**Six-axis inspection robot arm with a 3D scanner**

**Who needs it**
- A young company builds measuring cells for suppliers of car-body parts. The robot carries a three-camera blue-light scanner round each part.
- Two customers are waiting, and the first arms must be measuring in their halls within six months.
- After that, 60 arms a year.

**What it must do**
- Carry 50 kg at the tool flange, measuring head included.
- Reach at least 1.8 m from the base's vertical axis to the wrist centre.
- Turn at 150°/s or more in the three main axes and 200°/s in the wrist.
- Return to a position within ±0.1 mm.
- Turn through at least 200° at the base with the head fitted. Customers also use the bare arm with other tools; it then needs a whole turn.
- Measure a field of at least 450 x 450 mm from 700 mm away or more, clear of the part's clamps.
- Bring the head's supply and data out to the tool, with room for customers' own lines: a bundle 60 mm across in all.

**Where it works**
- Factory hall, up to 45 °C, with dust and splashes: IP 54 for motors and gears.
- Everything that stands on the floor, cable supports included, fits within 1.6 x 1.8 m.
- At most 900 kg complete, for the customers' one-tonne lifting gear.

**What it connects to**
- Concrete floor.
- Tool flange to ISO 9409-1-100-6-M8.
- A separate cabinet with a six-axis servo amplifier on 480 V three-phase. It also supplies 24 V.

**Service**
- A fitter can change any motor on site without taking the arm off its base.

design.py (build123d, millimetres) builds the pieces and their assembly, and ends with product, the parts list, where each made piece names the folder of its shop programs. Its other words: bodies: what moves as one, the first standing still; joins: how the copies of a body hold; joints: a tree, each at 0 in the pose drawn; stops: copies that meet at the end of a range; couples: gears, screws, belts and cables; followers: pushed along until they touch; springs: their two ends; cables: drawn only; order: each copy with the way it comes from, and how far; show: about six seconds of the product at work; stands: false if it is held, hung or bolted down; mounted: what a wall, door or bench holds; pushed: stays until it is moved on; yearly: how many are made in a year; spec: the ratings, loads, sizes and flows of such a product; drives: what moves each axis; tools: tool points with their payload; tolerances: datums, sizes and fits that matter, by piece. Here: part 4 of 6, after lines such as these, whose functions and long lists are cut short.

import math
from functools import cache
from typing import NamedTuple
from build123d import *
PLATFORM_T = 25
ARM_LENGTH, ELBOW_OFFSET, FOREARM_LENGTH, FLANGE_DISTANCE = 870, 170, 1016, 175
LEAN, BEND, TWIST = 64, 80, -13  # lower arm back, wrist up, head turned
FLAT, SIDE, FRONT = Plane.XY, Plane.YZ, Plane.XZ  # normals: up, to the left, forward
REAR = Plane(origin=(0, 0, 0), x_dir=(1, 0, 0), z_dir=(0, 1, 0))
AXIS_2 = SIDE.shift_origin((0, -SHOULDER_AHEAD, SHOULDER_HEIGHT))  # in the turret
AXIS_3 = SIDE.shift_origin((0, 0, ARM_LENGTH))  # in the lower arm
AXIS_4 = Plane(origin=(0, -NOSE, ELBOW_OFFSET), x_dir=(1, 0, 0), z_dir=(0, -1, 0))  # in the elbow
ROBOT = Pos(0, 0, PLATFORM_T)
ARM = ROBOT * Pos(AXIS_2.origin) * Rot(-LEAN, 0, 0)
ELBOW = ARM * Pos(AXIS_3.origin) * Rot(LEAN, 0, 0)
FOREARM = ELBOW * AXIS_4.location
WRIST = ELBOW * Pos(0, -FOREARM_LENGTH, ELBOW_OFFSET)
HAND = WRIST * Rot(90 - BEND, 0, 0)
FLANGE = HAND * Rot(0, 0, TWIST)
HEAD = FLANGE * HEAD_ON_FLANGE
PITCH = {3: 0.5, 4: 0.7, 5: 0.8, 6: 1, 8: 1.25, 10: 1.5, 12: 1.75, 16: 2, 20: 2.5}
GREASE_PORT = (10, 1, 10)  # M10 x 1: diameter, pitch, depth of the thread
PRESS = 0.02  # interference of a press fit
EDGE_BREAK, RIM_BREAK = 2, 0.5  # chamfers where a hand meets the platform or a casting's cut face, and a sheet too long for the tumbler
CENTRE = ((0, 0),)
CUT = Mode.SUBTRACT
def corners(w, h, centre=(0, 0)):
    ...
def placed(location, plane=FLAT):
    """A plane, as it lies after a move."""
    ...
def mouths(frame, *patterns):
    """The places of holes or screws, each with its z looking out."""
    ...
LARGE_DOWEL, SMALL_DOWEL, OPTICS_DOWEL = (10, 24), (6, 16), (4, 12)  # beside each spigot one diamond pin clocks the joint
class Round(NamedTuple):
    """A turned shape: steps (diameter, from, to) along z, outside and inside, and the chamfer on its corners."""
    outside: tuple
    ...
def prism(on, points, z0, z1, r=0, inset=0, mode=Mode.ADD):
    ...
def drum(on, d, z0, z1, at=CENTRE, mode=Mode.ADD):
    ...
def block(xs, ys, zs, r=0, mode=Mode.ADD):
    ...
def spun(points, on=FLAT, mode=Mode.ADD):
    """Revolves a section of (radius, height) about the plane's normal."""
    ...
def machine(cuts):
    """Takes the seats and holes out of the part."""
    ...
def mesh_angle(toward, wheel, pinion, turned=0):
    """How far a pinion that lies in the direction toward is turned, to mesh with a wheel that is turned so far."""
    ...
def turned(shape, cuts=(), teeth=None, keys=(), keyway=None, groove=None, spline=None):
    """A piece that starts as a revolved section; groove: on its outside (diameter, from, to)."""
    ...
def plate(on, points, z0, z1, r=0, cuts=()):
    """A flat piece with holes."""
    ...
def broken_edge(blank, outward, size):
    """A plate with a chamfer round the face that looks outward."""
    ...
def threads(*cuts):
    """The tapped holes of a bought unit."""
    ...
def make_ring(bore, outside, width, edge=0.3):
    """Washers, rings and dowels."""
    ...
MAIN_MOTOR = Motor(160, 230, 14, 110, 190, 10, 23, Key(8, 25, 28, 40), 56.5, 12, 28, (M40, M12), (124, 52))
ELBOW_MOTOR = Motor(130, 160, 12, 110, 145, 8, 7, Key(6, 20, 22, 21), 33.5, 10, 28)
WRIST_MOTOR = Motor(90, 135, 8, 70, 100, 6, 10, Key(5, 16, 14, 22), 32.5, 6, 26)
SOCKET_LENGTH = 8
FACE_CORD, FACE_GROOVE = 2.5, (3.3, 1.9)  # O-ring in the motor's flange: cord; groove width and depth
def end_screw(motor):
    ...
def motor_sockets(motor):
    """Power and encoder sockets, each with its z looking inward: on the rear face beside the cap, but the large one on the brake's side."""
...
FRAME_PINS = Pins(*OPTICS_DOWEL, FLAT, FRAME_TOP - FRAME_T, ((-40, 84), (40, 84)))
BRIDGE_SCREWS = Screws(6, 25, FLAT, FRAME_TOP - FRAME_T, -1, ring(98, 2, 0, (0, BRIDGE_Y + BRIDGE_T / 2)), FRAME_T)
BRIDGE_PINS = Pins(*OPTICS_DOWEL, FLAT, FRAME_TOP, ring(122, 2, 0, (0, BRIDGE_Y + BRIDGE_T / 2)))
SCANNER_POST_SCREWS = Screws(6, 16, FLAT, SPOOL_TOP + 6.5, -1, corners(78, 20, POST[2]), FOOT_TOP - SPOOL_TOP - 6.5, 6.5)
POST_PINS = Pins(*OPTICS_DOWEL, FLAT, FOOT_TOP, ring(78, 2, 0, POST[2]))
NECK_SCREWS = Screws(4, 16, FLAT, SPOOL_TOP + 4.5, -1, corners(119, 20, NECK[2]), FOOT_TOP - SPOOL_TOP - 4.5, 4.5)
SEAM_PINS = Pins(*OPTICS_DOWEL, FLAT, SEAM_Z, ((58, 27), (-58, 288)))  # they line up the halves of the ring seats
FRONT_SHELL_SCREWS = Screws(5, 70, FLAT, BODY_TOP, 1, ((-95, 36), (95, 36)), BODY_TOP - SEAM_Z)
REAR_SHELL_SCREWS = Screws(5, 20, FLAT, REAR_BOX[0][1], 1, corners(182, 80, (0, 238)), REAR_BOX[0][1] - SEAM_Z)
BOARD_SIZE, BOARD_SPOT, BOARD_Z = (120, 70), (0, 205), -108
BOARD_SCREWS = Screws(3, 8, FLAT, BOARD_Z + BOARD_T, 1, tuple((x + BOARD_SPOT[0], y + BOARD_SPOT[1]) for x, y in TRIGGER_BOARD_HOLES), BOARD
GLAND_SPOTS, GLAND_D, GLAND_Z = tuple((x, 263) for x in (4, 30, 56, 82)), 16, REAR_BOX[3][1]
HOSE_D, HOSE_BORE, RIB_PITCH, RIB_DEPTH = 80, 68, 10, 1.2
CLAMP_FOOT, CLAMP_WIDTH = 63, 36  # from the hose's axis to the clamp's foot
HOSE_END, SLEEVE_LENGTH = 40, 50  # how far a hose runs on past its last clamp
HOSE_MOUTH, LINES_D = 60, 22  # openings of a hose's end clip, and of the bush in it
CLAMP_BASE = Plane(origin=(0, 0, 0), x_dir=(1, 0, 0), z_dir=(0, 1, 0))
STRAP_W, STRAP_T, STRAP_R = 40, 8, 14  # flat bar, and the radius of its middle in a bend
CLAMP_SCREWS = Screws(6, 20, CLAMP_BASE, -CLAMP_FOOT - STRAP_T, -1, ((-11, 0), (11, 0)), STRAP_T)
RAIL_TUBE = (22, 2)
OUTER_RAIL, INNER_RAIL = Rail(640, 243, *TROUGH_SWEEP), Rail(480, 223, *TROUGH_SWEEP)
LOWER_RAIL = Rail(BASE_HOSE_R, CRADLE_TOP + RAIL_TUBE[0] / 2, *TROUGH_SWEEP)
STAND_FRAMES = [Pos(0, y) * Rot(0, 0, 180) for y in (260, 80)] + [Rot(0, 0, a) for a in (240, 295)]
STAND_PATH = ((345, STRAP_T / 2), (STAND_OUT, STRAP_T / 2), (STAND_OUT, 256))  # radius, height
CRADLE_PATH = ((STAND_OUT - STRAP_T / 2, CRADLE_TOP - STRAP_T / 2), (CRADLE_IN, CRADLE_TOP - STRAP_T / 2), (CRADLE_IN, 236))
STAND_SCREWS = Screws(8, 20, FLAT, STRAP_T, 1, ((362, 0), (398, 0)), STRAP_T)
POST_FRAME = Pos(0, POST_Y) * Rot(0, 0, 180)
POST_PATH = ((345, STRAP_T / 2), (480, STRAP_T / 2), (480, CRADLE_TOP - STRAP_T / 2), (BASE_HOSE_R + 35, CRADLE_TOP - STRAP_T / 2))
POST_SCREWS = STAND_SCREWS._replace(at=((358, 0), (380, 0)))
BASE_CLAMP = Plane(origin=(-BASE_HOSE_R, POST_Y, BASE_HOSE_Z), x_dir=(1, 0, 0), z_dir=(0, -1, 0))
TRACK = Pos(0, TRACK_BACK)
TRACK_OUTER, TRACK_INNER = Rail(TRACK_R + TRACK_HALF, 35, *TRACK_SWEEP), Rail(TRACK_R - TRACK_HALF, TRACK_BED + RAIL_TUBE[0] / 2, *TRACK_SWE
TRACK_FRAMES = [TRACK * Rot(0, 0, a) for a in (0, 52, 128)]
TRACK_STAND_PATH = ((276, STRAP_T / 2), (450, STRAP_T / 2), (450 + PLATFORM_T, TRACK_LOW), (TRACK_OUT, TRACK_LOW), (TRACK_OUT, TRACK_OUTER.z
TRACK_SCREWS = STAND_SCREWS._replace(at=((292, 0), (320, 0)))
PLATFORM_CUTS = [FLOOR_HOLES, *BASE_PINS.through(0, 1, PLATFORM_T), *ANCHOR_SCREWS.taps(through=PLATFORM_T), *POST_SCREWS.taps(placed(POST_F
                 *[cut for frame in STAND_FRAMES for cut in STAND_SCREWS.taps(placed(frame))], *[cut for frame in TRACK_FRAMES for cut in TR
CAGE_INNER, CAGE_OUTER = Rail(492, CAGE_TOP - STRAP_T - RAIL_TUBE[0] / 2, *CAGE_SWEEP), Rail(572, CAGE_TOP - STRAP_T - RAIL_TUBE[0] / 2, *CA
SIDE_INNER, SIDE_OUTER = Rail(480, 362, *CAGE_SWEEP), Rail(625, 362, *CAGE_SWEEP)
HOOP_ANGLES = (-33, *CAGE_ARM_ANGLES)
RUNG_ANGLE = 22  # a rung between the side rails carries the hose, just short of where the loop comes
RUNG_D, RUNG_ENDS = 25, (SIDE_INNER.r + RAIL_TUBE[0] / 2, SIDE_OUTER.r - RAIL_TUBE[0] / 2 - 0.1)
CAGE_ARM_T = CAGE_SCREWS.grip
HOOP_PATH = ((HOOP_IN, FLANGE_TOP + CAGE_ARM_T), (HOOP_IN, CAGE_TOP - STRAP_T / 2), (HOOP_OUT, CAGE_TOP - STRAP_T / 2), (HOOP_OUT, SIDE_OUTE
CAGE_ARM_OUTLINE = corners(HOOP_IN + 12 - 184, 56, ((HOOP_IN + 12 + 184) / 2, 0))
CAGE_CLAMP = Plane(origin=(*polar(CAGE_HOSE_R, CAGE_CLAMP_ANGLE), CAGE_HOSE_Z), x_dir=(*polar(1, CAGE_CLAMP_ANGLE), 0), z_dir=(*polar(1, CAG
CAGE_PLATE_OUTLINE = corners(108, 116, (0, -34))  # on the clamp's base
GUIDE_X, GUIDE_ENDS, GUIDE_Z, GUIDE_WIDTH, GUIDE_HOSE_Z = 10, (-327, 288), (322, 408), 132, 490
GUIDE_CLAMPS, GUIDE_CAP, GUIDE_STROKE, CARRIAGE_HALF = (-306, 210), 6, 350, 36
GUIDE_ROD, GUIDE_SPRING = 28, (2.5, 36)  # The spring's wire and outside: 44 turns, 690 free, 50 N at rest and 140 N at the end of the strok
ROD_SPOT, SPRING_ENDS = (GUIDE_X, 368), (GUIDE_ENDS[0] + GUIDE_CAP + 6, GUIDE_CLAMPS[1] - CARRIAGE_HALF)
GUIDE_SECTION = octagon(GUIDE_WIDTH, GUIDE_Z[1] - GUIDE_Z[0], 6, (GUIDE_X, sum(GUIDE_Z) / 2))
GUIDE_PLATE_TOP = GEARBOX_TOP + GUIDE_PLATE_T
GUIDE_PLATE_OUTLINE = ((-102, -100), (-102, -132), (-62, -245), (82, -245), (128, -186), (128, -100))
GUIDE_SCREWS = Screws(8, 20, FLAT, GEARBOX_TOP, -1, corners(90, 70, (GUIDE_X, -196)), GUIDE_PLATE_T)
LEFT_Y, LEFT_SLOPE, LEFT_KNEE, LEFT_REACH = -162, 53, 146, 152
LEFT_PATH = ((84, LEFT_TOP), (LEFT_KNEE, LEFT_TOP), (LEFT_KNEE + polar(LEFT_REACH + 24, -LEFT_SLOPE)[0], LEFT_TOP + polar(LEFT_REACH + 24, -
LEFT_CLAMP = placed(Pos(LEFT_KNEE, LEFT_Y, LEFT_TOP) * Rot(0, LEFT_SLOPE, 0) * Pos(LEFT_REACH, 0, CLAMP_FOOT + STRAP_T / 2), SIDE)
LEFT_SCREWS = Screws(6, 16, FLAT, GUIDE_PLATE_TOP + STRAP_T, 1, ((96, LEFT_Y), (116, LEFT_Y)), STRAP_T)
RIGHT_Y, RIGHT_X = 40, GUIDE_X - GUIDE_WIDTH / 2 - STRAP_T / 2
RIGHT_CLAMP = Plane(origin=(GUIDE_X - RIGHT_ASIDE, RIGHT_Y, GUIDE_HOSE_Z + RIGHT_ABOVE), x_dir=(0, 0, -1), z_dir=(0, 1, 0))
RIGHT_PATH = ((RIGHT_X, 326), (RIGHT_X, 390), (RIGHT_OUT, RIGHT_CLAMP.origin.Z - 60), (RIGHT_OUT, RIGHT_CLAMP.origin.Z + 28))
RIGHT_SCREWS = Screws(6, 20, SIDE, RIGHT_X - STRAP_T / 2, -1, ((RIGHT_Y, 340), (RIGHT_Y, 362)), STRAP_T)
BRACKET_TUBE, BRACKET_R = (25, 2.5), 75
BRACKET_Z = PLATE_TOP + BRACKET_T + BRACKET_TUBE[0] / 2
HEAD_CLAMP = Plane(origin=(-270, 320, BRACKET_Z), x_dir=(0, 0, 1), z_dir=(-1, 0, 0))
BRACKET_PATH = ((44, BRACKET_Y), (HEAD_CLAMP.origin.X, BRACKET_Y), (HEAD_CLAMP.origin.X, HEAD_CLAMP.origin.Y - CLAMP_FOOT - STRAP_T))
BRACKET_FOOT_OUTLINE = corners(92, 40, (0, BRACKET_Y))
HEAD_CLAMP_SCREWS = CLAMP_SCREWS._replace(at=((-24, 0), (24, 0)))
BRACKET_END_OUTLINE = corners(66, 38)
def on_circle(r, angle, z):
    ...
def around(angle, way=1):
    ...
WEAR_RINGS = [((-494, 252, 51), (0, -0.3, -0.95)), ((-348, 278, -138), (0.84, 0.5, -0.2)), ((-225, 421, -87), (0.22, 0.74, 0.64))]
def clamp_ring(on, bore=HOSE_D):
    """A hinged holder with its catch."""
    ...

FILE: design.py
@cache
def make_hose_end():
    """On the far side of the clamp; a full bundle passes through it."""
    start, r, mouth = -CLAMP_WIDTH / 2, HOSE_D / 2, HOSE_MOUTH / 2
    with BuildPart() as end:
        spun([(r, start), (56, start), (56, start - 12), (48, -HOSE_END - 2), (mouth + 6, -HOSE_END - 7), (mouth, -HOSE_END - 7), (mouth, -HOSE_END), (r, -HOSE_END)])
    return end.part


@cache
def make_hose_bush():
    """Split, so that it closes round the head's lines in the hose's end clip."""
    face = -HOSE_END - 7
    return turned(Round(((HOSE_MOUTH + 6, face - 3, face), (HOSE_MOUTH + 0.4, face, -HOSE_END)), ((LINES_D + 4, face - 3, face), (LINES_D, face, -HOSE_END))))


GUIDE_TAPS = [*GUIDE_SCREWS.taps(), *RIGHT_SCREWS.taps()]


def guide_clamp_plane(y):
    return Plane(origin=(GUIDE_X, y, GUIDE_HOSE_Z), x_dir=(1, 0, 0), z_dir=(0, -1, 0))


def make_return_unit():
    """The housing of the spring return unit, on its foot; the ends of its slot stop the carriage."""
    low, high = GUIDE_Z
    front, rear, rest = GUIDE_ENDS[0] + GUIDE_CAP, GUIDE_ENDS[1], GUIDE_CLAMPS[1]
    with BuildPart() as unit:
        prism(FRONT, GUIDE_SECTION, -rear, -front)
        prism(FRONT, corners(GUIDE_WIDTH - 32, high - low - 12, (GUIDE_X, (low + high) / 2)), 6 - rear, -SPRING_ENDS[0], mode=CUT)
        drum(FRONT, GUIDE_ROD, -rear, -front, (ROD_SPOT,))
        for side in (-1, 1):  # mounting slots, the carriage's runners, and screw heads
            wall = GUIDE_X + side * GUIDE_WIDTH / 2
            prism(FRONT, corners(8, 8, (wall, high - 26)), 6 - rear, -front, mode=CUT)
            prism(FRONT, corners(12, 15, (wall - side * 6, high - 0.5)), -rear, -front)
            drum(SIDE, 9, wall, wall + side * 2.5, [(y, 347) for y in (206, 98, -49, -175)])
        block((GUIDE_X - 12, GUIDE_X + 12), (rest - GUIDE_STROKE - CARRIAGE_HALF, rest + CARRIAGE_HALF), (high - 8, high), mode=CUT)
        block((GUIDE_X - 60, GUIDE_X + 60), (-242, -150), (GUIDE_PLATE_TOP, low))
        machine(GUIDE_TAPS)
    return unit.part


def make_return_cap():
    with BuildPart() as cap:
        prism(FRONT, GUIDE_SECTION, -GUIDE_ENDS[1] - 26, -GUIDE_ENDS[1])
        chamfer(cap.faces().sort_by(Axis.Y)[-1].edges(), 9)
    return cap.part


def make_return_spring():
    wire, outside = GUIDE_SPRING
    return make_ring(outside - 2 * wire, outside, SPRING_ENDS[1] - SPRING_ENDS[0])


def collar(y, length, bore=HOSE_D):
    """A split ring round the hose, with the lugs of its screw."""
    spun(corners(52 - bore / 2, length, (26 + bore / 4, 0)), guide_clamp_plane(y))
    prism(guide_clamp_plane(y), corners(20, 16, (0, 55)), 3 - length / 2, length / 2 - 3, r=3)


def make_return_holder():
    """The unit's front cap, with the guide through which the hose slides."""
    front = GUIDE_ENDS[0]
    with BuildPart() as holder:
        prism(FRONT, GUIDE_SECTION, -front - GUIDE_CAP, -front)
        block((GUIDE_X - 36, GUIDE_X + 36), (front, GUIDE_CLAMPS[0] + 18), (GUIDE_Z[1], GUIDE_HOSE_Z - 46))
        clamp_ring(guide_clamp_plane(GUIDE_CLAMPS[0]), HOSE_D + 2)
        spun(corners(5, 100, (HOSE_D / 2 + 3.5, 0)), guide_clamp_plane(GUIDE_CLAMPS[0] + 6))
        collar(GUIDE_CLAMPS[0] + 47, 36, HOSE_D + 2)
        collar(GUIDE_CLAMPS[0] - 40, 24, HOSE_D + 2)
    return holder.part


def make_return_carriage():
    """It slides forward on the rod, against the spring, when the wrist draws on the hose."""
    y, high = GUIDE_CLAMPS[1], GUIDE_Z[1]
    ends = (y - CARRIAGE_HALF, y + CARRIAGE_HALF)
    with BuildPart() as carriage:
        block((GUIDE_X - 50, GUIDE_X + 50), (y - 60, y + 40), (high + RUN, high + 16), r=6)
        block((GUIDE_X - 11.8, GUIDE_X + 11.8), ends, (high - 8, high + 1))
        block((GUIDE_X - 40, GUIDE_X + 40), ends, (high - 64, high - 6.2))
        drum(FRONT, GUIDE_ROD + 0.2, -ends[1], -ends[0], (ROD_SPOT,), CUT)
        block((GUIDE_X - 36, GUIDE_X + 36), (y - 56, y + 18), (high + 16, GUIDE_HOSE_Z - 46))
        clamp_ring(guide_clamp_plane(y))
        collar(y - 46, 26)
    return carriage.part


def rail(shape):
    """Rolled tube."""
    a, b = shape.start, shape.start + shape.sweep
    with BuildPart() as tube:
        with BuildLine() as line:
            if shape.lead:
                Line(Vector(on_circle(shape.r, a, shape.z)) - Vector(around(a, shape.lead)), on_circle(shape.r, a, shape.z))
            ThreePointArc(*[on_circle(shape.r, angle, shape.z) for angle in (a, (a + b) / 2, b)])
        with BuildSketch(Plane(origin=line.wire() @ 0, z_dir=line.wire() % 0)):
            Circle(RAIL_TUBE[0] / 2)
            Circle(RAIL_TUBE[0] / 2 - RAIL_TUBE[1], mode=CUT)
        sweep(path=line.wire())
    return tube.part


def rail_ends(shape):
    """Each looks out of the tube."""
    a, b = shape.start, shape.start + shape.sweep
    return [Plane(origin=Vector(on_circle(shape.r, a, shape.z)) - Vector(around(a, shape.lead)), z_dir=around(a, -1)).location, Plane(origin=on_circle(shape.r, b, shape.z), z_dir=around(b)).location]


BRACKET_MOUTH = Plane(origin=(*BRACKET_PATH[0], BRACKET_Z), z_dir=(1, 0, 0)).location


@cache
def make_tube_plug(d, wall):
    with BuildPart() as plug:
        spun([(0, -6), (d / 2 - wall - 0.5, -6), (d / 2 - wall + 2 * PRESS, -5), (d / 2 - wall + 2 * PRESS, 0), (d / 2, 0), (d / 2, 1.5), (d / 2 - 2, 3), (0, 3)])
    return plug.part


def strap(path, y=0, cuts=()):
    """Flat bar, bent the easy way along a path of (x, z)."""
    with BuildPart() as bar:
        with BuildLine() as line:
            FilletPolyline(*[(x, y, z) for x, z in path], radius=STRAP_R)
        with BuildSketch(Plane(origin=line.wire() @ 0, x_dir=(0, 1, 0), z_dir=line.wire() % 0)):
            Rectangle(STRAP_W, STRAP_T)
        sweep(path=line.wire())
        machine(cuts)
    return bar.part


def clamp_holes(clamp, screws=CLAMP_SCREWS, frame=Location()):
    return screws.holes(placed(frame.inverse() * clamp.location, CLAMP_BASE))


POST_CUTS = [*POST_SCREWS.holes(), *clamp_holes(BASE_CLAMP, frame=POST_FRAME)]
LEFT_CUTS = [*LEFT_SCREWS.holes(), *clamp_holes(LEFT_CLAMP)]
RIGHT_CUTS = [*RIGHT_SCREWS.holes(), *clamp_holes(RIGHT_CLAMP)]
GUIDE_PLATE_CUTS = [*GUIDE_PLATE_SCREWS.holes(), *GUIDE_SCREWS.holes(), *LEFT_SCREWS.taps(through=GUIDE_PLATE_T)]
CAGE_ARM_CUTS = CAGE_SCREWS._replace(at=CAGE_SCREWS.at[:2]).holes()
BRACKET_FOOT_CUTS = BRACKET_SCREWS.taps(through=BRACKET_T)


def platform_blank():
    return plate(FLAT, PLATFORM_OUTLINE, -PLATFORM_T, 0, 20)


def make_platform():
    return machined(broken_edge(platform_blank(), FLAT.z_dir, EDGE_BREAK), PLATFORM_CUTS)


def make_outer_rail():
    return rail(OUTER_RAIL)


def make_inner_rail():
    return rail(INNER_RAIL)


def make_lower_rail():
    return rail(LOWER_RAIL)


@cache
def make_rail_stand():
    return strap(STAND_PATH, cuts=STAND_SCREWS.holes())


@cache
def make_rail_cradle():
    return strap(CRADLE_PATH)


def make_outer_track_rail():
    return rail(TRACK_OUTER)


def make_inner_track_rail():
    return rail(TRACK_INNER)


@cache
def make_track_stand():
    return strap(TRACK_STAND_PATH, cuts=TRACK_SCREWS.holes())


def make_clamp_post():
    return strap(POST_PATH, cuts=POST_CUTS)


def make_inner_cage_rail():
    return rail(CAGE_INNER)


def make_outer_cage_rail():
    return rail(CAGE_OUTER)


def make_inner_side_rail():
    return rail(SIDE_INNER)


def make_outer_side_rail():
    return rail(SIDE_OUTER)


@cache
def make_cage_hoop():
    return strap(HOOP_PATH)


@cache
def make_cage_arm():
    return plate(FLAT, CAGE_ARM_OUTLINE, FLANGE_TOP, FLANGE_TOP + CAGE_ARM_T, 6, CAGE_ARM_CUTS)


def make_cage_rung():
    with BuildPart() as rung:
        drum(FLAT, RUNG_D, *RUNG_ENDS)
    return rung.part


def make_cage_plate():
    return plate(CLAMP_BASE, CAGE_PLATE_OUTLINE, -CLAMP_FOOT - STRAP_T, -CLAMP_FOOT, 4, CLAMP_SCREWS.holes())


def make_guide_plate():
    return plate(FLAT, GUIDE_PLATE_OUTLINE, GEARBOX_TOP, GUIDE_PLATE_TOP, 6, GUIDE_PLATE_CUTS)


def make_left_strap():
    return strap(LEFT_PATH, LEFT_Y, LEFT_CUTS)


def make_right_strap():
    return strap(RIGHT_PATH, RIGHT_Y, RIGHT_CUTS)


def make_bracket_tube():
    with BuildPart() as tube:
        with BuildLine() as line:
            FilletPolyline(*[(x, y, BRACKET_Z) for x, y in BRACKET_PATH], radius=BRACKET_R)
        with BuildSketch(Plane(origin=line.wire() @ 0, z_dir=line.wire() % 0)):
            Circle(BRACKET_TUBE[0] / 2)
            Circle(BRACKET_TUBE[0] / 2 - BRACKET_TUBE[1], mode=CUT)
        sweep(path=line.wire())
    return tube.part


def make_bracket_foot():
    return plate(FLAT, BRACKET_FOOT_OUTLINE, PLATE_TOP, PLATE_TOP + BRACKET_T, 4, BRACKET_FOOT_CUTS)


def make_bracket_end():
    return plate(CLAMP_BASE, BRACKET_END_OUTLINE, -CLAMP_FOOT - STRAP_T, -CLAMP_FOOT, 4, HEAD_CLAMP_SCREWS.holes())


# ================================================================ where each copy stands
def up(frame, z, turn=0, flip=False):
    return frame * Pos(0, 0, z) * Rot(0, 0, turn) * Rot(180 if flip else 0, 0, 0)


def at_spots(frame, on, z, spots, turn=0):
    return [frame * on.location * Pos(x, y, z) * Rot(0, 0, turn) for x, y in spots]


GEAR_1_AT = up(ROBOT, 0, MOTOR_1_ANGLE)
MOTOR_1_AT = ROBOT * Pos(*MOTOR_1_SPOT, DECK) * Rot(180, 0, 0) * Rot(0, 0, -90)
ROTOR_1_AT = up(MOTOR_1_AT, 0, 90 - mesh_angle(MOTOR_1_ANGLE, GEAR_1_TEETH, PINION_1_TEETH, MOTOR_1_ANGLE))
CASE_2_AT, CARRIER_2_AT = ROBOT * AXIS_2.location, ARM * SIDE.location
MOTOR_2_AT = up(CASE_2_AT, MOTOR_2_FACE, -90)
CASE_3_AT, CARRIER_3_AT = ELBOW * SIDE.location, ARM * AXIS_3.location
MOTOR_3_AT = CASE_3_AT * Pos(*MOTOR_3_SPOT, MOTOR_3_FACE)
ROTOR_3_AT = up(MOTOR_3_AT, 0, mesh_angle(0, GEAR_3_TEETH, PINION_3_TEETH))
WRIST_MOTORS_AT = {axis: FOREARM * Pos(x, y, WRIST_MOTOR_FACE) * Rot(0, 0, 0 if y < 0 else 180) for axis, (x, y) in WRIST_MOTOR_SPOTS.items()}
WRIST_ROTORS_AT = {axis: FOREARM * Pos(x, y, WRIST_MOTOR_FACE) * Rot(0, 0, mesh_angle(math.degrees(math.atan2(y, x)), WHEEL_TEETH[axis], PINION_TEETH[axis])) for axis, (x, y) in WRIST_MOTOR_SPOTS.items()}
STUBS_AT, CARRIER_5_AT, CASE_5_AT = WRIST * REAR.location, WRIST * SIDE.location, HAND * SIDE.location
INPUT_5_AT = up(CARRIER_5_AT, 0, 180 / LARGE_MITRE.count, True)
LOWER_TURN = 180 / SMALL_MITRE.count - (90 - BEND)
IDLER_TURN = mesh_angle(90, SPUR_TEETH, SPUR_TEETH, LOWER_TURN)
UPPER_TURN = mesh_angle(90, SPUR_TEETH, SPUR_TEETH, IDLER_TURN)
LOWER_CROSS_AT, IDLER_AT, UPPER_CROSS_AT = (CASE_5_AT * Pos(0, k * IDLER_HEIGHT) * Rot(0, 0, turn) for k, turn in enumerate((LOWER_TURN, IDLER_TURN, UPPER_TURN)))
INPUT_6_AT = up(HAND, CROSS_HEIGHT, 180 / SMALL_MITRE.count - (UPPER_TURN - 90))
CARTRIDGES_AT = [up(CASE_5_AT, 0, 180), CASE_5_AT * Pos(0, CROSS_HEIGHT)]
PODS_AT, RINGS_AT = [HEAD * pod.location for pod in PODS], [HEAD * pod.location for pod in RING_PLANES]
PANEL_FACE = BOX_REAR + PANEL_T
STOP_LEVER_AT = ROBOT * Pos(*STOP_PIVOT, STOP_PAD)
BATTERY_AT = at_spots(ROBOT, REAR, PANEL_FACE, [BATTERY_SPOT])[0]
FUSE_AT, EARTH_AT = FUSE_SCREW.places(ROBOT)[0], at_spots(ROBOT, REAR, EARTH_BOSS, EARTH_SCREW.at, 180)[0]
BASE_CLAMP_AT, CAGE_CLAMP_AT = ROBOT * BASE_CLAMP.location, ROBOT * CAGE_CLAMP.location
LEFT_CLAMP_AT, RIGHT_CLAMP_AT, HEAD_CLAMP_AT = ELBOW * LEFT_CLAMP.location, ELBOW * RIGHT_CLAMP.location, FLANGE * HEAD_CLAMP.location
RETURN_SPRING_AT = ELBOW * Pos(ROD_SPOT[0], SPRING_ENDS[0], ROD_SPOT[1]) * REAR.location


def plugs(motor, frame, turns=(0, 0)):
    return [frame * socket * Rot(0, 0, turn) for socket, turn in zip(motor_sockets(motor), turns)]


PLUGS_AT = {1: plugs(MAIN_MOTOR, MOTOR_1_AT, (90, 90)), 2: plugs(MAIN_MOTOR, MOTOR_2_AT, (0, 90)), 3: plugs(ELBOW_MOTOR, MOTOR_3_AT, (180, 135)),
            **{axis: plugs(WRIST_MOTOR, frame) for axis, frame in WRIST_MOTORS_AT.items()}}  # power and brake; encoder


def groove_at(frame, shape):
    """The middle of a spigot's O-ring groove."""
    return ring_in(frame, next(step for step in shape.outside if abs(step[2] - step[1] - 3.4) < 0.01))


def ring_in(frame, groove):
    return up(frame, (groove[1] + groove[2]) / 2)


def on_hose(frame, point, way):
    return frame * Plane(origin=point, z_dir=way).location


COPIES = [  # body, piece, places
    ("base", "Platform", [ROBOT]),
    ("base", "Base", [ROBOT]),
    ("base", "Anchor screw", ANCHOR_SCREWS.places(ROBOT)),
    ("base", "Large dowel", BASE_PINS.places(ROBOT)),
    ("base", "Large diamond pin", CARRIER_1_PIN.heads(ROBOT, -1)),
    ("turret", "Large diamond pin", CASE_1_PIN.heads(ROBOT, -1) + CASE_2_PIN.heads(ROBOT, 1)),
    ("lower arm", "Large diamond pin", CARRIER_2_PIN.heads(ARM, 1) + CARRIER_3_PIN.heads(ARM, -1)),

    ("elbow", "Large diamond pin", CASE_3_PIN.heads(ELBOW, 1) + CASE_4_PIN.heads(ELBOW, 1)),
    ("base", "Eye bolt", [ROBOT * Pos(x, y, EYE_SEAT) * Rot(0, 0, math.degrees(math.atan2(y, x))) for x, y in EYE_SPOTS]),
    ("stop lever", "Stop lever", [STOP_LEVER_AT]),
    ("base", "Stop bracket", [ROBOT]),
    ("base", "Stop bush", [ROBOT * Pos(*STOP_PIVOT)]),
    ("base", "Stop pivot screw", PIVOT_SCREW.places(ROBOT)),
    ("base", "Stop bracket screw", STOP_SCREWS.places(ROBOT)),
    ("base", "Connector plate", [ROBOT]),
    ("base", "Connector plate screw", PANEL_SCREWS.places(ROBOT)),
    ("base", "Panel socket", at_spots(ROBOT, REAR, PANEL_FACE, PLUG_SPOTS[:1])),
    ("base", "Panel socket screw", PLUG_SCREWS.places(ROBOT)),
    ("base", "Cable plug", at_spots(ROBOT, REAR, PANEL_FACE, PLUG_SPOTS[:1])),
    ("base", "Signal socket", at_spots(ROBOT, REAR, PANEL_FACE, PLUG_SPOTS[1:])),
    ("base", "Signal plug", at_spots(ROBOT, REAR, PANEL_FACE, PLUG_SPOTS[1:])),
    ("base", "Battery box", [BATTERY_AT]),
    ("base", "Battery box screw", BATTERY_SCREWS.places(ROBOT)),
    ("base", "Encoder cell", at_spots(BATTERY_AT, FLAT, 3, corners(CELL_D + 2, CELL_D + 2))),
    ("base", "Fuse holder", [FUSE_AT]),
    ("base", "Fuse holder screw", FUSE_SCREW.places(ROBOT)),
    ("base", "Earth terminal", [EARTH_AT]),
    ("base", "Earth terminal sleeve", [EARTH_AT]),
    ("base", "Earth screw", EARTH_SCREW.places(ROBOT)),
    ("base", "Base cable tie", [ROBOT * BASE_TIE.location]),
    ("base", "Battery lid", [BATTERY_AT]),
    ("base", "Battery lid screw", LID_SCREW.places(BATTERY_AT)),
    ("turret", "Turret reducer case", [ROBOT]),
    ("base", "Turret reducer carrier", [ROBOT]),
    ("turret gear", "Turret reducer input", [GEAR_1_AT]),
    ("turret", "Turret reducer O-ring", [groove_at(ROBOT, REDUCER_1_CASE)]),
    ("base", "Turret carrier screw", CARRIER_1_SCREWS.places(ROBOT)),
    ("turret", "Turret case screw", CASE_1_SCREWS.places(ROBOT)),
    ("turret gear", "Turret gear", [GEAR_1_AT]),
    ("turret gear", "Turret gear screw", GEAR_1_SCREWS.places(GEAR_1_AT)),
    ("turret gear", "Turret gear bearing inner ring", [up(ROBOT, 285)]),
    ("turret", "Turret gear bearing outer ring", [up(ROBOT, 285)]),
    ("turret", "Turret seal", [up(ROBOT, 300)]),
    ("base", "Turret cable tube", [ROBOT]),
    ("base", "Turret tube screw", TUBE_1_SCREWS.places(ROBOT)),
    ("base", "Turret tube O-ring", [ring_in(ROBOT, TUBE_1_GROOVE)]),
    ("turret", "Turret", [ROBOT]),
    ("turret", "Turret cable tie", [ROBOT * TURRET_TIE.location]),
    ("turret", "Main motor stator", [MOTOR_1_AT]),
    ("turret", "Main motor encoder", [MOTOR_1_AT]),
    ("turret rotor", "Main motor rotor", [ROTOR_1_AT]),
    ("turret", "Main motor O-ring", [up(MOTOR_1_AT, FACE_CORD / 2 - FACE_GROOVE[1] - 0.3)]),
    ("turret", "Main motor stator", [MOTOR_2_AT]),
    ("turret", "Main motor encoder", [MOTOR_2_AT]),
    ("shoulder rotor", "Main motor rotor", [MOTOR_2_AT]),
    ("turret", "Main motor O-ring", [up(MOTOR_2_AT, FACE_CORD / 2 - FACE_GROOVE[1] - 0.3)]),
    ("turret rotor", "Turret pinion", [ROTOR_1_AT]),
    ("turret rotor", "Turret pinion washer", [up(ROTOR_1_AT, MAIN_MOTOR.shaft_end + 0.5)]),
    ("turret rotor", "Turret pinion screw with thread lock", end_screw(MAIN_MOTOR).places(ROTOR_1_AT)),
    ("turret", "Turret motor screw", MOTOR_1_SCREWS.places(ROBOT)),
    ("turret", "Shoulder motor screw", MOTOR_2_SCREWS.places(ROBOT)),
    ("turret", "Turret cover", [ROBOT]),
    ("turret", "Turret cover screw", COVER_SCREWS.places(ROBOT)),
    ("turret", "Shoulder buffer", [ROBOT * BUFFER.location, ROBOT * REAR_BUFFER.location]),
    ("turret", "Blanking plug", mouths(ROBOT, TURRET_PLUGS)),
    ("turret", "Grease plug", mouths(ROBOT, *TURRET_PORTS)),
    ("turret", "Grommet", [ROBOT * SIDE.location * Pos(*PORT)]),
    ("turret", "Cable duct", [ROBOT]),
    ("turret", "Duct screw", DUCT_SCREWS.places(ROBOT)),
    ("turret", "Duct lid", [ROBOT]),
    ("turret", "Duct lid screw", DUCT_LID_SCREWS.places(ROBOT)),
    ("turret", "Shoulder reducer case", [CASE_2_AT]),
    ("lower arm", "Shoulder reducer carrier", [CARRIER_2_AT]),
    ("shoulder rotor", "Shoulder reducer input", [up(CASE_2_AT, 0, -90)]),
    ("turret", "Shoulder reducer O-ring", [groove_at(CASE_2_AT, REDUCER_2_CASE)]),
    ("turret", "Shoulder case screw", CASE_2_SCREWS.places(ROBOT)),
    ("lower arm", "Lower arm", [ARM]),
    ("lower arm", "Hub screw", HUB_SCREWS.places(ARM)),
    ("lower arm", "Hub bolt", HUB_BOLTS.places(ARM)),
    ("lower arm", "Arm head cover", [ARM]),
    ("lower arm", "Head cover screw", HEAD_COVER_SCREWS.places(ARM)),
    ("lower arm", "Arm window cover", [ARM]),
    ("lower arm", "Window cover screw", WINDOW_SCREWS.places(ARM)),
    ("elbow", "Elbow reducer case", [CASE_3_AT]),
    ("lower arm", "Elbow reducer carrier", [CARRIER_3_AT]),
    ("elbow gear", "Elbow reducer input", [CASE_3_AT]),
    ("elbow", "Elbow reducer O-ring", [groove_at(CASE_3_AT, REDUCER_3_CASE)]),
    ("lower arm", "Elbow carrier screw", CARRIER_3_SCREWS.places(ARM)),
    ("elbow", "Elbow case screw", CASE_3_SCREWS.places(ELBOW)),
    ("elbow gear", "Elbow gear", [CASE_3_AT]),
    ("elbow gear", "Elbow gear screw", GEAR_3_SCREWS.places(CASE_3_AT)),
    ("elbow gear", "Elbow gear bearing inner ring", [up(CASE_3_AT, 8)]),
    ("elbow", "Elbow gear bearing outer ring", [up(CASE_3_AT, 8)]),
    ("elbow", "Elbow seal", [up(CASE_3_AT, 4, flip=True)]),
    ("lower arm", "Elbow cable tube", [CARRIER_3_AT]),
    ("lower arm", "Elbow tube screw", TUBE_3_SCREWS.places(CARRIER_3_AT)),
    ("lower arm", "Elbow tube O-ring", [ring_in(CARRIER_3_AT, TUBE_3_GROOVE)]),
    ("lower arm", "Cable tie", [ARM * ARM_TIE.location]),
    ("elbow", "Cable tie", [ELBOW * ELBOW_TIE.location]),
    ("turret", "Cable tie", [ROBOT * DUCT_TIE.location]),
    ("elbow", "Elbow housing", [ELBOW]),
    ("elbow", "Elbow motor stator", [MOTOR_3_AT]),
    ("elbow", "Elbow motor encoder", [MOTOR_3_AT]),
    ("elbow rotor", "Elbow motor rotor", [ROTOR_3_AT]),
    ("elbow", "Elbow motor O-ring", [up(MOTOR_3_AT, FACE_CORD / 2 - FACE_GROOVE[1] - 0.3)]),
    ("elbow rotor", "Elbow pinion", [ROTOR_3_AT]),
    ("elbow rotor", "Elbow pinion washer", [up(ROTOR_3_AT, ELBOW_MOTOR.shaft_end + 0.5)]),
    ("elbow rotor", "Elbow pinion screw with thread lock", end_screw(ELBOW_MOTOR).places(ROTOR_3_AT)),
    ("elbow", "Elbow motor screw", MOTOR_3_SCREWS.places(ELBOW)),
    ("elbow", "Motor plate", [ELBOW]),
    ("elbow", "Motor plate screw", PLATE_SCREWS.places(ELBOW)),
    ("elbow", "Motor plate dowel", at_spots(ELBOW, AXIS_4, GEARBOX_REAR - 11, PLATE_DOWELS)),
    ("elbow", "Wrist motor stator", [WRIST_MOTORS_AT[4]]),
    ("elbow", "Wrist motor encoder", [WRIST_MOTORS_AT[4]]),
    ("roll rotor", "Wrist motor rotor", [WRIST_ROTORS_AT[4]]),
    ("elbow", "Wrist motor O-ring", [up(WRIST_MOTORS_AT[4], FACE_CORD / 2 - FACE_GROOVE[1] - 0.3)]),
    ("elbow", "Wrist motor stator", [WRIST_MOTORS_AT[5]]),
    ("elbow", "Wrist motor encoder", [WRIST_MOTORS_AT[5]]),
    ("bend rotor", "Wrist motor rotor", [WRIST_ROTORS_AT[5]]),
    ("elbow", "Wrist motor O-ring", [up(WRIST_MOTORS_AT[5], FACE_CORD / 2 - FACE_GROOVE[1] - 0.3)]),
    ("elbow", "Wrist motor stator", [WRIST_MOTORS_AT[6]]),
    ("elbow", "Wrist motor encoder", [WRIST_MOTORS_AT[6]]),
    ("twist rotor", "Wrist motor rotor", [WRIST_ROTORS_AT[6]]),
    ("elbow", "Wrist motor O-ring", [up(WRIST_MOTORS_AT[6], FACE_CORD / 2 - FACE_GROOVE[1] - 0.3)]),
    ("roll rotor", "Roll pinion", [WRIST_ROTORS_AT[4]]),
    ("bend rotor", "Bend pinion", [WRIST_ROTORS_AT[5]]),
    ("twist rotor", "Twist pinion", [WRIST_ROTORS_AT[6]]),
    ("roll rotor", "Wrist pinion washer", [up(WRIST_ROTORS_AT[4], WRIST_MOTOR.shaft_end + 0.5)]),
    ("roll rotor", "Wrist pinion screw with thread lock", end_screw(WRIST_MOTOR).places(WRIST_ROTORS_AT[4])),
    ("bend rotor", "Wrist pinion washer", [up(WRIST_ROTORS_AT[5], WRIST_MOTOR.shaft_end + 0.5)]),
    ("bend rotor", "Wrist pinion screw with thread lock", end_screw(WRIST_MOTOR).places(WRIST_ROTORS_AT[5])),
    ("twist rotor", "Wrist pinion washer", [up(WRIST_ROTORS_AT[6], WRIST_MOTOR.shaft_end + 0.5)]),
    ("twist rotor", "Wrist pinion screw with thread lock", end_screw(WRIST_MOTOR).places(WRIST_ROTORS_AT[6])),
    ("elbow", "Wrist motor screw", WRIST_MOTOR_SCREWS.places(ELBOW)),
    ("turret", "Angled power plug", [PLUGS_AT[axis][0] for axis in (1, 2)]),
    ("elbow", "Motor plug", [PLUGS_AT[axis][0] for axis in (4, 5, 6)]),
    ("elbow", "Angled motor plug", PLUGS_AT[3][:1]),
    ("elbow", "Encoder plug", [PLUGS_AT[axis][1] for axis in (4, 5, 6)]),
    ("turret", "Angled encoder plug", [PLUGS_AT[axis][1] for axis in (1, 2)]),
    ("elbow", "Angled encoder plug", PLUGS_AT[3][1:]),
    ("elbow", "Elbow hood", [ELBOW]),
    ("elbow", "Hood screw", HOOD_SCREWS.places(ELBOW)),
    ("elbow", "Motor cover", [ELBOW]),
    ("elbow", "Hood screw", MOTOR_COVER_SCREWS.places(ELBOW)),
    ("elbow", "Elbow side plate", [ELBOW]),
    ("elbow", "Side plate screw", SIDE_SCREWS.places(ELBOW)),
    ("elbow", "User plate", [ELBOW]),
    ("elbow", "User plate screw", USER_SCREWS.places(ELBOW)),
    ("elbow", "User socket", at_spots(ELBOW, AXIS_4, GEARBOX_FRONT + 3 + USER_PLATE_T, [USER_SOCKET])),
    ("elbow", "User socket screw", USER_SOCKET_SCREWS.places(ELBOW)),
    ("elbow", "User plate cap", at_spots(ELBOW, AXIS_4, GEARBOX_FRONT + 3 + USER_PLATE_T, [USER_CAP])),
    ("elbow", "Blanking plug", at_spots(ELBOW, AXIS_4, GEARBOX_FRONT + 3 + USER_PLATE_T, USER_PLUGS)),
    ("elbow", "Grease plug", mouths(ELBOW, *ELBOW_PORTS)),
    ("elbow", "Roll reducer case", [FOREARM]),
    ("forearm", "Roll reducer carrier", [FOREARM]),
    ("roll wheel", "Roll reducer input", [FOREARM]),
    ("elbow", "Roll reducer O-ring", [groove_at(FOREARM, REDUCER_4_CASE)]),
    ("elbow", "Roll case screw", CASE_4_SCREWS.places(ELBOW)),
    ("roll wheel", "Roll wheel", [FOREARM]),
    ("roll wheel", "Roll wheel screw", WHEEL_4_SCREWS.places(FOREARM)),
    ("bend shaft", "Bend wheel", [FOREARM]),
    ("twist shaft", "Twist wheel", [FOREARM]),
    ("bend shaft", "Bend wheel bearing inner ring", [up(FOREARM, -48)]),
    ("roll wheel", "Bend wheel bearing outer ring", [up(FOREARM, -48)]),
    ("twist shaft", "Twist shaft bearing inner ring", [up(FOREARM, -66), up(STUBS_AT, STUB_BEARING)]),
    ("bend shaft", "Twist shaft bearing outer ring", [up(FOREARM, -66), up(STUBS_AT, STUB_BEARING)]),
    ("twist shaft", "Twist wheel bearing inner ring", [up(FOREARM, -98)]),
    ("elbow", "Twist wheel bearing outer ring", [up(FOREARM, -98)]),
    ("elbow", "Wave washer shim", [up(FOREARM, WAVE_FLOOR)]),
    ("elbow", "Wave washer", [up(FOREARM, WAVE_FLOOR + WAVE_SHIM[2])]),
    ("forearm", "Bend wheel needle bearing", [up(FOREARM, 13)]),
    ("forearm", "Bend wheel seal", [up(FOREARM, 27)]),
    ("bend shaft", "Twist shaft needle bearing", [up(FOREARM, 44), up(STUBS_AT, STUB_NEEDLES)]),
    ("bend shaft", "Twist shaft seal", [up(FOREARM, 56), up(STUBS_AT, 196)]),
    ("forearm", "Forearm", [FOREARM]),
    ("forearm", "Forearm screw", FOREARM_SCREWS.places(FOREARM)),
    ("forearm", "Small diamond pin", CARRIER_4_PIN.heads(FOREARM, 1) + WRIST_PIN.heads(WRIST, -1) + CARRIER_5_PIN.heads(WRIST, -1)),
    ("hand", "Small diamond pin", CASE_5_PIN.heads(HAND, -1) + CASE_6_PIN.heads(HAND, 1)),
    ("flange", "Small diamond pin", CARRIER_6_PIN.heads(FLANGE, 1) + FOOT_PIN.heads(FLANGE, 1)),
    ("forearm", "Blanking plug", mouths(FOREARM, FOREARM_PLUG)),
    ("forearm", "Grease plug", mouths(WRIST, WRIST_BODY_PORT)),
    ("hand", "Grease plug", mouths(HAND, WRIST_HOUSING_PORT)),
    ("forearm", "Wrist O-ring", [up(FOREARM, FOREARM_END - FACE_GROOVE[1] / 2)]),
    ("bend shaft", "Outer shaft", [FOREARM]),
    ("bend shaft", "Outer sleeve", [up(FOREARM, sleeve_start(OUTER_SPLINE)), up(STUBS_AT, sleeve_start(OUTER_STUB_SPLINE))]),
    ("twist shaft", "Inner shaft", [FOREARM]),
    ("twist shaft", "Inner sleeve", [up(FOREARM, sleeve_start(INNER_SPLINE)), up(STUBS_AT, sleeve_start(INNER_STUB_SPLINE))]),
    ("forearm", "Wrist body", [WRIST]),
    ("forearm", "Wrist screw", WRIST_SCREWS.places(WRIST)),
    ("forearm", "Centring ring", [STUBS_AT]),
    ("forearm", "Neck seal", [up(STUBS_AT, 167)]),
    ("bend shaft", "Outer stub", [STUBS_AT]),
    ("twist shaft", "Inner stub", [STUBS_AT]),
    ("bend shaft", "Neck bearing inner ring", [up(STUBS_AT, z) for z in NECK_BEARINGS]),
    ("forearm", "Neck bearing outer ring", [up(STUBS_AT, z) for z in NECK_BEARINGS]),
    ("forearm", "Neck shim", [up(STUBS_AT, NECK_BEARINGS[0] - NECK_SHIM[2])]),
    ("bend shaft", "Stub shim", [up(STUBS_AT, STUB_BEARING + BEARING_6801[2])]),
    ("bend shaft", "Stub circlip", [up(STUBS_AT, CIRCLIP_GROOVE[1])]),
    ("bend shaft", "Large mitre gear", [STUBS_AT]),
    ("bend input", "Large mitre gear", [INPUT_5_AT]),
    ("bend shaft", "Large mitre key", [LARGE_MITRE.key.place(STUBS_AT)]),
    ("twist shaft", "Small mitre gear", [STUBS_AT]),
    ("twist shaft", "Small mitre key", [SMALL_MITRE.key.place(STUBS_AT)]),
    ("lower cross shaft", "Small mitre gear", [LOWER_CROSS_AT]),
    ("lower cross shaft", "Small mitre key", [SMALL_MITRE.key.place(LOWER_CROSS_AT)]),
    ("lower cross shaft", "Spur key", [SPUR_KEY.place(LOWER_CROSS_AT)]),
    ("lower cross shaft", "Cross shaft", [LOWER_CROSS_AT]),
    ("lower cross shaft", "Spur gear", [LOWER_CROSS_AT]),
    ("upper cross shaft", "Small mitre gear", [UPPER_CROSS_AT]),
    ("upper cross shaft", "Small mitre key", [SMALL_MITRE.key.place(UPPER_CROSS_AT)]),
    ("upper cross shaft", "Spur key", [SPUR_KEY.place(UPPER_CROSS_AT)]),
    ("upper cross shaft", "Cross shaft", [UPPER_CROSS_AT]),
    ("upper cross shaft", "Spur gear", [UPPER_CROSS_AT]),
    ("twist input", "Small mitre gear", [INPUT_6_AT]),
    ("lower cross shaft", "Shaft circlip", [up(LOWER_CROSS_AT, CROSS_GROOVE[1])]),
    ("upper cross shaft", "Shaft circlip", [up(UPPER_CROSS_AT, CROSS_GROOVE[1])]),
    ("hand", "Shaft circlip", [up(IDLER_AT, PIN_GROOVE[1])]),
    ("lower cross shaft", "Cross shaft bearing inner ring", [up(LOWER_CROSS_AT, 26), up(LOWER_CROSS_AT, 71)]),
    ("upper cross shaft", "Cross shaft bearing inner ring", [up(UPPER_CROSS_AT, 26), up(UPPER_CROSS_AT, 71)]),
    ("hand", "Cross shaft bearing outer ring", [up(frame, z) for frame in CARTRIDGES_AT for z in (26, 71)]),
    ("hand", "Bend reducer case", [CASE_5_AT]),
    ("forearm", "Bend reducer carrier", [CARRIER_5_AT]),
    ("bend input", "Bend reducer input", [INPUT_5_AT]),
    ("hand", "Bend reducer O-ring", [groove_at(CASE_5_AT, REDUCER_5_CASE)]),
    ("hand", "Reducer plug", mouths(CASE_5_AT, ANVIL_PORTS[5])),
    ("hand", "Bend case screw", CASE_5_SCREWS.places(HAND)),
    ("forearm", "Bend carrier screw", CARRIER_5_SCREWS.places(WRIST)),
    ("hand", "Wrist housing", [HAND]),
    ("hand", "Cartridge", CARTRIDGES_AT),
    ("hand", "Cartridge shim", CARTRIDGES_AT),
    ("hand", "Cartridge screw", CARTRIDGE_SCREWS.places(HAND)),
    ("hand", "Wrist support bearing inner ring", [up(CASE_5_AT, 33)]),
    ("forearm", "Wrist support bearing outer ring", [up(CASE_5_AT, 33)]),
    ("forearm", "Wrist seal", [up(CARRIER_5_AT, 41)]),
    ("hand", "Idler pin", [IDLER_AT]),
    ("idler", "Idler", [IDLER_AT]),
    ("hand", "Idler bearing inner ring", [up(IDLER_AT, 87)]),
    ("idler", "Idler bearing outer ring", [up(IDLER_AT, 87)]),
    ("hand", "Wrist cover", [HAND]),
    ("hand", "Wrist cover screw", WRIST_COVER_SCREWS.places(HAND)),
    ("hand", "Twist reducer case", [HAND]),
    ("flange", "Twist reducer carrier", [FLANGE]),
    ("twist input", "Twist reducer input", [INPUT_6_AT]),
    ("hand", "Twist reducer O-ring", [groove_at(HAND, REDUCER_6_CASE)]),
    ("flange", "Reducer plug", mouths(FLANGE, ANVIL_PORTS[6])),
    ("hand", "Twist case screw", CASE_6_SCREWS.places(HAND)),
    ("flange", "Tool flange", [FLANGE]),
    ("flange", "Flange screw", FLANGE_SCREWS.places(FLANGE)),
    ("flange", "Flange dowel", at_spots(FLANGE, FLAT, FLANGE_DISTANCE - 10, DOWEL_SPOT)),
    ("flange", "Adapter plate", [FLANGE]),
    ("flange", "Adapter ring", [FLANGE]),
    ("flange", "Adapter spool", [FLANGE]),
    ("flange", "Adapter screw", ADAPTER_SCREWS.places(FLANGE)),
    ("flange", "Scanner foot", [FLANGE]),
    ("flange", "Foot screw", FOOT_SCREWS.places(FLANGE)),
    ("flange", "Scanner post", [FLANGE]),
    ("flange", "Scanner post screw", SCANNER_POST_SCREWS.places(FLANGE)),
    ("flange", "Lower shell", [HEAD]),
    ("flange", "Upper shell", [HEAD]),
    ("flange", "Aiming laser", [HEAD * pointer.location for pointer in POINTERS]),
    ("flange", "Neck screw", NECK_SCREWS.places(FLANGE)),
    ("flange", "Front shell screw", FRONT_SHELL_SCREWS.places(HEAD)),
    ("flange", "Rear shell screw", REAR_SHELL_SCREWS.places(HEAD)),
    ("flange", "Optical frame", [HEAD]),
    ("flange", "Frame screw", FRAME_SCREWS.places(HEAD)),
    ("flange", "Camera bridge", [HEAD]),
    ("flange", "Bridge screw", BRIDGE_SCREWS.places(HEAD)),
    ("flange", "Optics dowel", POST_PINS.places(FLANGE) + FRAME_PINS.places(HEAD) + BRIDGE_PINS.places(HEAD) + [place for pod in PODS_AT for place in CAMERA_PINS.places(pod)] + SEAM_PINS.places(HEAD)),
    ("flange", "Camera", PODS_AT),
    ("flange", "Camera lens", PODS_AT),
    ("flange", "Camera lens window", PODS_AT),
    ("flange", "Camera screw", [place for pod in PODS_AT for place in CAMERA_SCREWS.places(pod)]),
    ("flange", "Projector", [HEAD]),
    ("flange", "Projector window", [HEAD]),
    ("flange", "Projector screw", PROJECTOR_SCREWS.places(HEAD)),
    ("flange", "LED board", [up(pod, LED_BOARD_Z) for pod in RINGS_AT]),
    ("flange", "Side diffuser", RINGS_AT[:2]),
    ("flange", "Top diffuser", RINGS_AT[2:]),
    ("flange", "Diffuser screw", [place for pod, screws in zip(RINGS_AT, RING_SCREWS) for place in screws.places(pod)]),
    ("flange", "Rear cap", PODS_AT),
    ("flange", "Cap screw", [place for pod in PODS_AT for place in CAP_SCREWS.places(pod)]),
    ("flange", "Fan filter", [up(pod, CAP_END + 3) for pod in PODS_AT]),
    ("flange", "Fan", PODS_AT),

    ("flange", "Fan screw", [place for pod in PODS_AT for place in FAN_SCREWS.places(pod)]),
    ("flange", "Trigger board", [HEAD * Pos(*BOARD_SPOT, BOARD_Z)]),
    ("flange", "Board screw", BOARD_SCREWS.places(HEAD)),
    ("flange", "Supply connector", at_spots(HEAD, FLAT, GLAND_Z, GLAND_SPOTS[:1])),
    ("flange", "Head connector", at_spots(HEAD, FLAT, GLAND_Z, GLAND_SPOTS[1:3])),
    ("flange", "Angled head connector", at_spots(HEAD, FLAT, GLAND_Z, GLAND_SPOTS[3:], 135)),
    ("flange", "Connector ring", at_spots(HEAD, FLAT, GLAND_Z + SHELL_WALL, GLAND_SPOTS)),
    ("base", "Outer rail", [ROBOT]),
    ("base", "Inner rail", [ROBOT]),
    ("base", "Lower rail", [ROBOT]),
    ("base", "Rail stand", [ROBOT * frame for frame in STAND_FRAMES]),
    ("base", "Rail cradle", [ROBOT * frame for frame in STAND_FRAMES]),
    ("base", "Stand screw", [place for frame in STAND_FRAMES for place in STAND_SCREWS.places(ROBOT * frame)]),
    ("base", "Rail plug", [ROBOT * end for shape in (OUTER_RAIL, INNER_RAIL, LOWER_RAIL) for end in rail_ends(shape)]),
    ("base", "Clamp post", [ROBOT * POST_FRAME]),
    ("base", "Post screw", POST_SCREWS.places(ROBOT * POST_FRAME)),
    ("base", "Hose clamp", [BASE_CLAMP_AT]),
    ("base", "Clamp screw", CLAMP_SCREWS.places(BASE_CLAMP_AT)),
    ("turret", "Hose clamp", [CAGE_CLAMP_AT]),
    ("turret", "Clamp screw", CLAMP_SCREWS.places(CAGE_CLAMP_AT)),
    ("elbow", "Hose clamp", [LEFT_CLAMP_AT]),
    ("elbow", "Clamp screw", CLAMP_SCREWS.places(LEFT_CLAMP_AT)),
    ("elbow", "Hose clamp", [RIGHT_CLAMP_AT]),
    ("elbow", "Clamp screw", CLAMP_SCREWS.places(RIGHT_CLAMP_AT)),
    ("flange", "Hose clamp", [HEAD_CLAMP_AT]),
    ("flange", "Clamp screw", HEAD_CLAMP_SCREWS.places(HEAD_CLAMP_AT)),
    ("turret", "Inner cage rail", [ROBOT]),
    ("turret", "Outer cage rail", [ROBOT]),
    ("turret", "Inner side rail", [ROBOT]),
    ("turret", "Outer side rail", [ROBOT]),
    ("turret", "Rail plug", [ROBOT * end for shape in (CAGE_INNER, CAGE_OUTER, SIDE_INNER, SIDE_OUTER) for end in rail_ends(shape)]),
    ("turret", "Cage hoop", [up(ROBOT, 0, angle) for angle in HOOP_ANGLES]),
    ("turret", "Cage arm", [up(ROBOT, 0, angle) for angle in CAGE_ARM_ANGLES]),
    ("turret", "Cage plate", [CAGE_CLAMP_AT]),
    ("turret", "Cage rung", [up(ROBOT, SIDE_INNER.z, RUNG_ANGLE) * SIDE.location]),
    ("turret", "Cage screw", CAGE_SCREWS.places(ROBOT)),
    ("base", "Outer track rail", [ROBOT * TRACK]),
    ("base", "Inner track rail", [ROBOT * TRACK]),
    ("base", "Track stand", [ROBOT * frame for frame in TRACK_FRAMES]),
    ("base", "Track screw", [place for frame in TRACK_FRAMES for place in TRACK_SCREWS.places(ROBOT * frame)]),
    ("base", "Rail plug", [ROBOT * TRACK * end for shape in (TRACK_OUTER, TRACK_INNER) for end in rail_ends(shape)]),
    ("elbow", "Guide plate", [ELBOW]),
    ("elbow", "Guide plate screw", GUIDE_PLATE_SCREWS.places(ELBOW)),
    ("elbow", "Return unit", [ELBOW]),
    ("elbow", "Return holder", [ELBOW]),
    ("elbow", "Return cap", [ELBOW]),
    ("carriage", "Return carriage", [ELBOW]),
    ("elbow", "Return spring", [RETURN_SPRING_AT]),
    ("elbow", "Return unit screw", GUIDE_SCREWS.places(ELBOW)),
    ("elbow", "Left strap", [ELBOW]),
    ("elbow", "Left strap screw", LEFT_SCREWS.places(ELBOW)),
    ("elbow", "Right strap", [ELBOW]),
    ("elbow", "Right strap screw", RIGHT_SCREWS.places(ELBOW)),
    ("flange", "Bracket tube", [FLANGE]),
    ("flange", "Bracket plug", [FLANGE * BRACKET_MOUTH]),
    ("flange", "Bracket foot", [FLANGE]),
    ("flange", "Bracket end", [HEAD_CLAMP_AT]),
    ("flange", "Bracket screw", BRACKET_SCREWS.places(FLANGE)),
    ("base", "Base hose", [ROBOT]),
    ("turret", "Turret hose", [ROBOT]),
    ("elbow", "Right hose", [ELBOW]),
    ("carriage", "Elbow hose", [ELBOW]),
    ("flange", "Head hose", [FLANGE]),
    ("elbow", "Hose sleeve", [RIGHT_CLAMP_AT]),
    ("flange", "Hose sleeve", [HEAD_CLAMP_AT]),
    ("base", "Hose end", [BASE_CLAMP_AT]),
    ("elbow", "Hose end", [RIGHT_CLAMP_AT]),
    ("flange", "Hose end", [HEAD_CLAMP_AT]),
    ("base", "Hose bush", [BASE_CLAMP_AT]),
    ("elbow", "Hose bush", [RIGHT_CLAMP_AT]),
    ("flange", "Hose bush", [HEAD_CLAMP_AT]),
    ("flange", "Wear ring", [on_hose(FLANGE, *spot) for spot in WEAR_RINGS]),
]


def places(name):
    return [place for _, piece, spots in COPIES if piece == name for place in spots]


def each(*names):
    """The copies of these pieces; a name with its number, or a group's, stands for itself."""
    return [copy for name in names for copy in ([name] if name[-1].isdigit() or name[0] == "@" else [f"{name}-{k + 1}" for k in range(len(places(name)))])]


def bodies():
    found, count = {}, {}
    for body, name, spots in COPIES:
        for _ in spots:
            count[name] = count.get(name, 0) + 1
            found.setdefault(body, []).append(f"{name}-{count[name]}")
    return found


# ================================================================ what the pieces are
YELLOW, BLACK, DARK, GREY, PALE, STEEL, VIOLET = "#f3c300 paint", "#1f1f22 paint", "#303033 paint", "#505054 paint", "#d5d0d2 plastic", "steel", "#47437f plastic"
MILD, STAINLESS, GEAR_STEEL, SHAFT_STEEL = "mild steel S235", "stainless steel 304", "case-hardening steel 16MnCr5", "alloy steel 42CrMo4"
ALUMINIUM, SHEET_ALUMINIUM, CAST_ALUMINIUM = "aluminium 6061-T6", "aluminium 5052-H32", "aluminium A356"
# A motor's torque is what it holds at standstill; its speed is its highest
MOTORS = {"main": "AC servo motor 5 kW 30 N m 4000 rpm, with spring brake 24 V 35 N m and absolute encoder",
          "elbow": "AC servo motor 2.7 kW 12 N m 4000 rpm, with spring brake 24 V 18 N m and absolute encoder",
          "wrist": "AC servo motor 1 kW 4 N m 5000 rpm, with spring brake 24 V 5 N m and absolute encoder"}
RATIOS = {1: 34, 2: 136, 3: 36.75, 4: 57, 5: 57, 6: 81}
# Size; N m that it bears all the time, in starting and stopping, and as a tilting moment on its main bearing
REDUCER_SIZES = {1: (200, 1960, 4900, 8820), 2: (380, 3724, 9310, 7050), 3: (120, 1176, 2940, 2450), 4: (50, 490, 1225, 2000), 5: (42, 412, 1029, 1660), 6: (25, 245, 612, 784)}
REDUCERS = {axis: f"{'hollow ' * (axis in (1, 3, 4))}cycloidal reducer with main bearings, size {size}, {RATIOS[axis]} to 1, {rated} N m, tilting moment {tilting} N m"
            for axis, (size, rated, _, tilting) in REDUCER_SIZES.items()}
POWER_CONNECTOR, SIGNAL_CONNECTOR = (f"heavy-duty connector, {kind}, keyed: panel socket with locking levers, and cable hood" for kind in ("size 24, 690 V 70 A", "size 16, 50 V 10 A"))
CAMERA, LENS = "machine vision camera, 4 megapixels, square 1-inch sensor, 24 V 5 W", "C-mount lens 16 mm for 1-inch sensors, with locked focus and iris"
PROJECTOR = "blue LED pattern projector with driver and heat sink, 24 V 40 W pulsed"
RETURN_UNIT = "spring return unit for conduit NW70, stroke 350, 50 to 140 N, with a hose guide in front and a hose clip on its carriage"
CABLE_TIE, TERMINAL = "nylon harness band, 7.6 wide, tied round bundle and bar", "crimp ring terminal M6, yellow, 4-6 mm2"


def made(folder, material, finish, **more):
    return {"folder": folder, "material": material, "finish": finish, **more}


def bought(name, finish, grams, **more):
    return {"bought": name, "finish": finish, **({"grams": grams} if grams else {}), **more}


def screw(pattern):
    """All are of class 12.9 and go in with thread lock."""
    return {"bought": f"ISO4762 M{pattern.size}x{pattern.length}", "finish": "blackened steel"}


def tapping_screw(pattern):
    return {"bought": f"TAPPING {pattern.size}x{pattern.length}", "finish": "blackened steel"}


def washer(size):
    return {"bought": f"large washer ISO7093 M{size}", "finish": "zinc steel"}


def key(shape):
    return {"bought": f"parallel key DIN6885{'-3' * shape.low} A {shape.width} x {shape.sizes()[0]} x {shape.length}, steel C45", "finish": STEEL}


def dowel(size):
    return {"bought": "ISO2338 %gx%g" % size}


def diamond_pin(size):
    return bought("diamond locating pin %g x %g, press-fit shank, hardened and ground" % size, STEEL, None, material="bearing steel 100Cr6")


def lip_seal(size):
    return bought("rotary shaft seal %g x %g x %g, type A, nbr" % size, "black rubber", None, material="rubber NBR")


def needle_bearing(size):
    return bought("drawn cup needle bearing HK%g%g, %g x %g x %g" % (size[0], size[2], *size), STEEL, None, material="bearing steel 100Cr6")


def shim(size):
    return bought("shim washer %g x %g x %g, hardened steel" % size, STEEL, None, material="spring steel")


def o_ring(bore, cord):
    return {"bought": f"ORING {bore}x{cord}", "finish": "black rubber", "material": "rubber NBR"}


def bearing(size):
    """All are open, and run in the grease of their gear rooms."""
    listed = {BEARING_6001: "BEARING 6001", BEARING_6801: "BEARING 6801"}
    return {"bought": listed.get(size, "deep groove ball bearing %g x %g x %g" % size), "finish": STEEL, "material": "bearing steel 100Cr6"}


def thread(male, d, pitch, start, end, at=CENTRE):
    return [{"male": male, "d": d, "pitch": pitch, "from": [x, y, start], "to": [x, y, end]} for x, y in at]


def stud(d, start, end):
    return thread(True, d, PITCH[d], start, end)


def port_thread(cut):
    d, pitch, depth = GREASE_PORT
    return thread(False, d, pitch, cut.z, cut.z - cut.way * depth)


def socket_threads(motor):
    end = lambda socket, z: [round(v, 3) for v in (socket * Pos(0, 0, z)).position]
    return [{"male": True, "d": plug.thread, "pitch": plug.pitch, "from": end(socket, 0), "to": end(socket, -SOCKET_LENGTH)} for plug, socket in zip(motor.plugs, motor_sockets(motor))]


def motor_plug(name, size, rating, grams):
    return bought(f"{name} M{size.thread}, keyed, {rating}", "nickel", grams, material="zinc", threads=thread(False, size.thread, size.pitch, 0, -SOCKET_LENGTH))


PIECES = {
    "Platform": made("platform", MILD, "#77787a paint"),
    "Base": made("base", "cast iron", "#3b3c3f paint"),
    "Anchor screw": screw(ANCHOR_SCREWS),
    "Large dowel": dowel(LARGE_DOWEL),
    "Large diamond pin": diamond_pin(LARGE_DOWEL),
    "Eye bolt": bought("eye bolt DIN580 M16, 700 kg, steel C15E, zinc-plated", "zinc steel", 273, threads=stud(EYE_THREAD[0], 0, -EYE_THREAD[1])),
    "Stop lever": made("stop_lever", "structural steel S355", "blackened steel"),
    "Stop bracket": made("stop_bracket", "structural steel S355", "zinc steel"),
    "Stop bush": made("stop_bush", "steel C45", "blackened steel"),
    "Stop pivot screw": screw(PIVOT_SCREW),
    "Stop bracket screw": screw(STOP_SCREWS),
    "Connector plate": made("connector_plate", MILD, "#3b3c3f paint"),
    "Connector plate screw": screw(PANEL_SCREWS),
    "Panel socket": bought(POWER_CONNECTOR, "#85878a paint", 380, material="aluminium A380"),
    "Panel socket screw": screw(PLUG_SCREWS),
    "Cable plug": bought(POWER_CONNECTOR, "#85878a paint", 520, material="aluminium A380"),
    "Signal socket": bought(SIGNAL_CONNECTOR, "#85878a paint", 260, material="aluminium A380"),
    "Signal plug": bought(SIGNAL_CONNECTOR, "#85878a paint", 380, material="aluminium A380"),
    "Battery box": bought("battery box for 4 D cells", "black plastic", 120, material="ABS", threads=threads(*LID_SCREW.taps())),
    "Battery box screw": screw(BATTERY_SCREWS),
    "Encoder cell": bought("alkaline cell D, 1.5 V", "zinc steel", 140),
    "Fuse holder": bought("fuse holder with fuse 5 x 20, 0.5 A", "black plastic", 6, material="PA6"),
    "Fuse holder screw": screw(FUSE_SCREW),
    "Earth terminal": bought(TERMINAL, "tin", 1.87, material="copper, tinned"),
    "Earth terminal sleeve": bought(TERMINAL, "yellow plastic", 0.19, material="PVC"),
    "Earth screw": screw(EARTH_SCREW),
    "Base cable tie": bought(CABLE_TIE, "black plastic", 4, material="PA6"),
    "Battery lid": bought("lid with contacts for the battery box", "black plastic", 25, material="ABS"),
    "Battery lid screw": screw(LID_SCREW),
    "Turret reducer case": bought(REDUCERS[1], BLACK, 31500),
    "Turret reducer carrier": bought(REDUCERS[1], BLACK, 21500, threads=threads(*REDUCER_1_CARRIER_CUTS)),
    "Turret reducer input": bought(REDUCERS[1], STEEL, 2600, threads=threads(*GEAR_1_SCREWS.taps())),
    "Turret reducer O-ring": o_ring(*spigot_ring(CASE_1_SPIGOT)),
    "Turret carrier screw": screw(CARRIER_1_SCREWS),
    "Turret case screw": screw(CASE_1_SCREWS),
    "Turret gear": made("turret_gear", GEAR_STEEL, STEEL),
    "Turret gear screw": screw(GEAR_1_SCREWS),
    "Turret gear bearing inner ring": bearing(BEARING_1),
    "Turret gear bearing outer ring": bearing(BEARING_1),
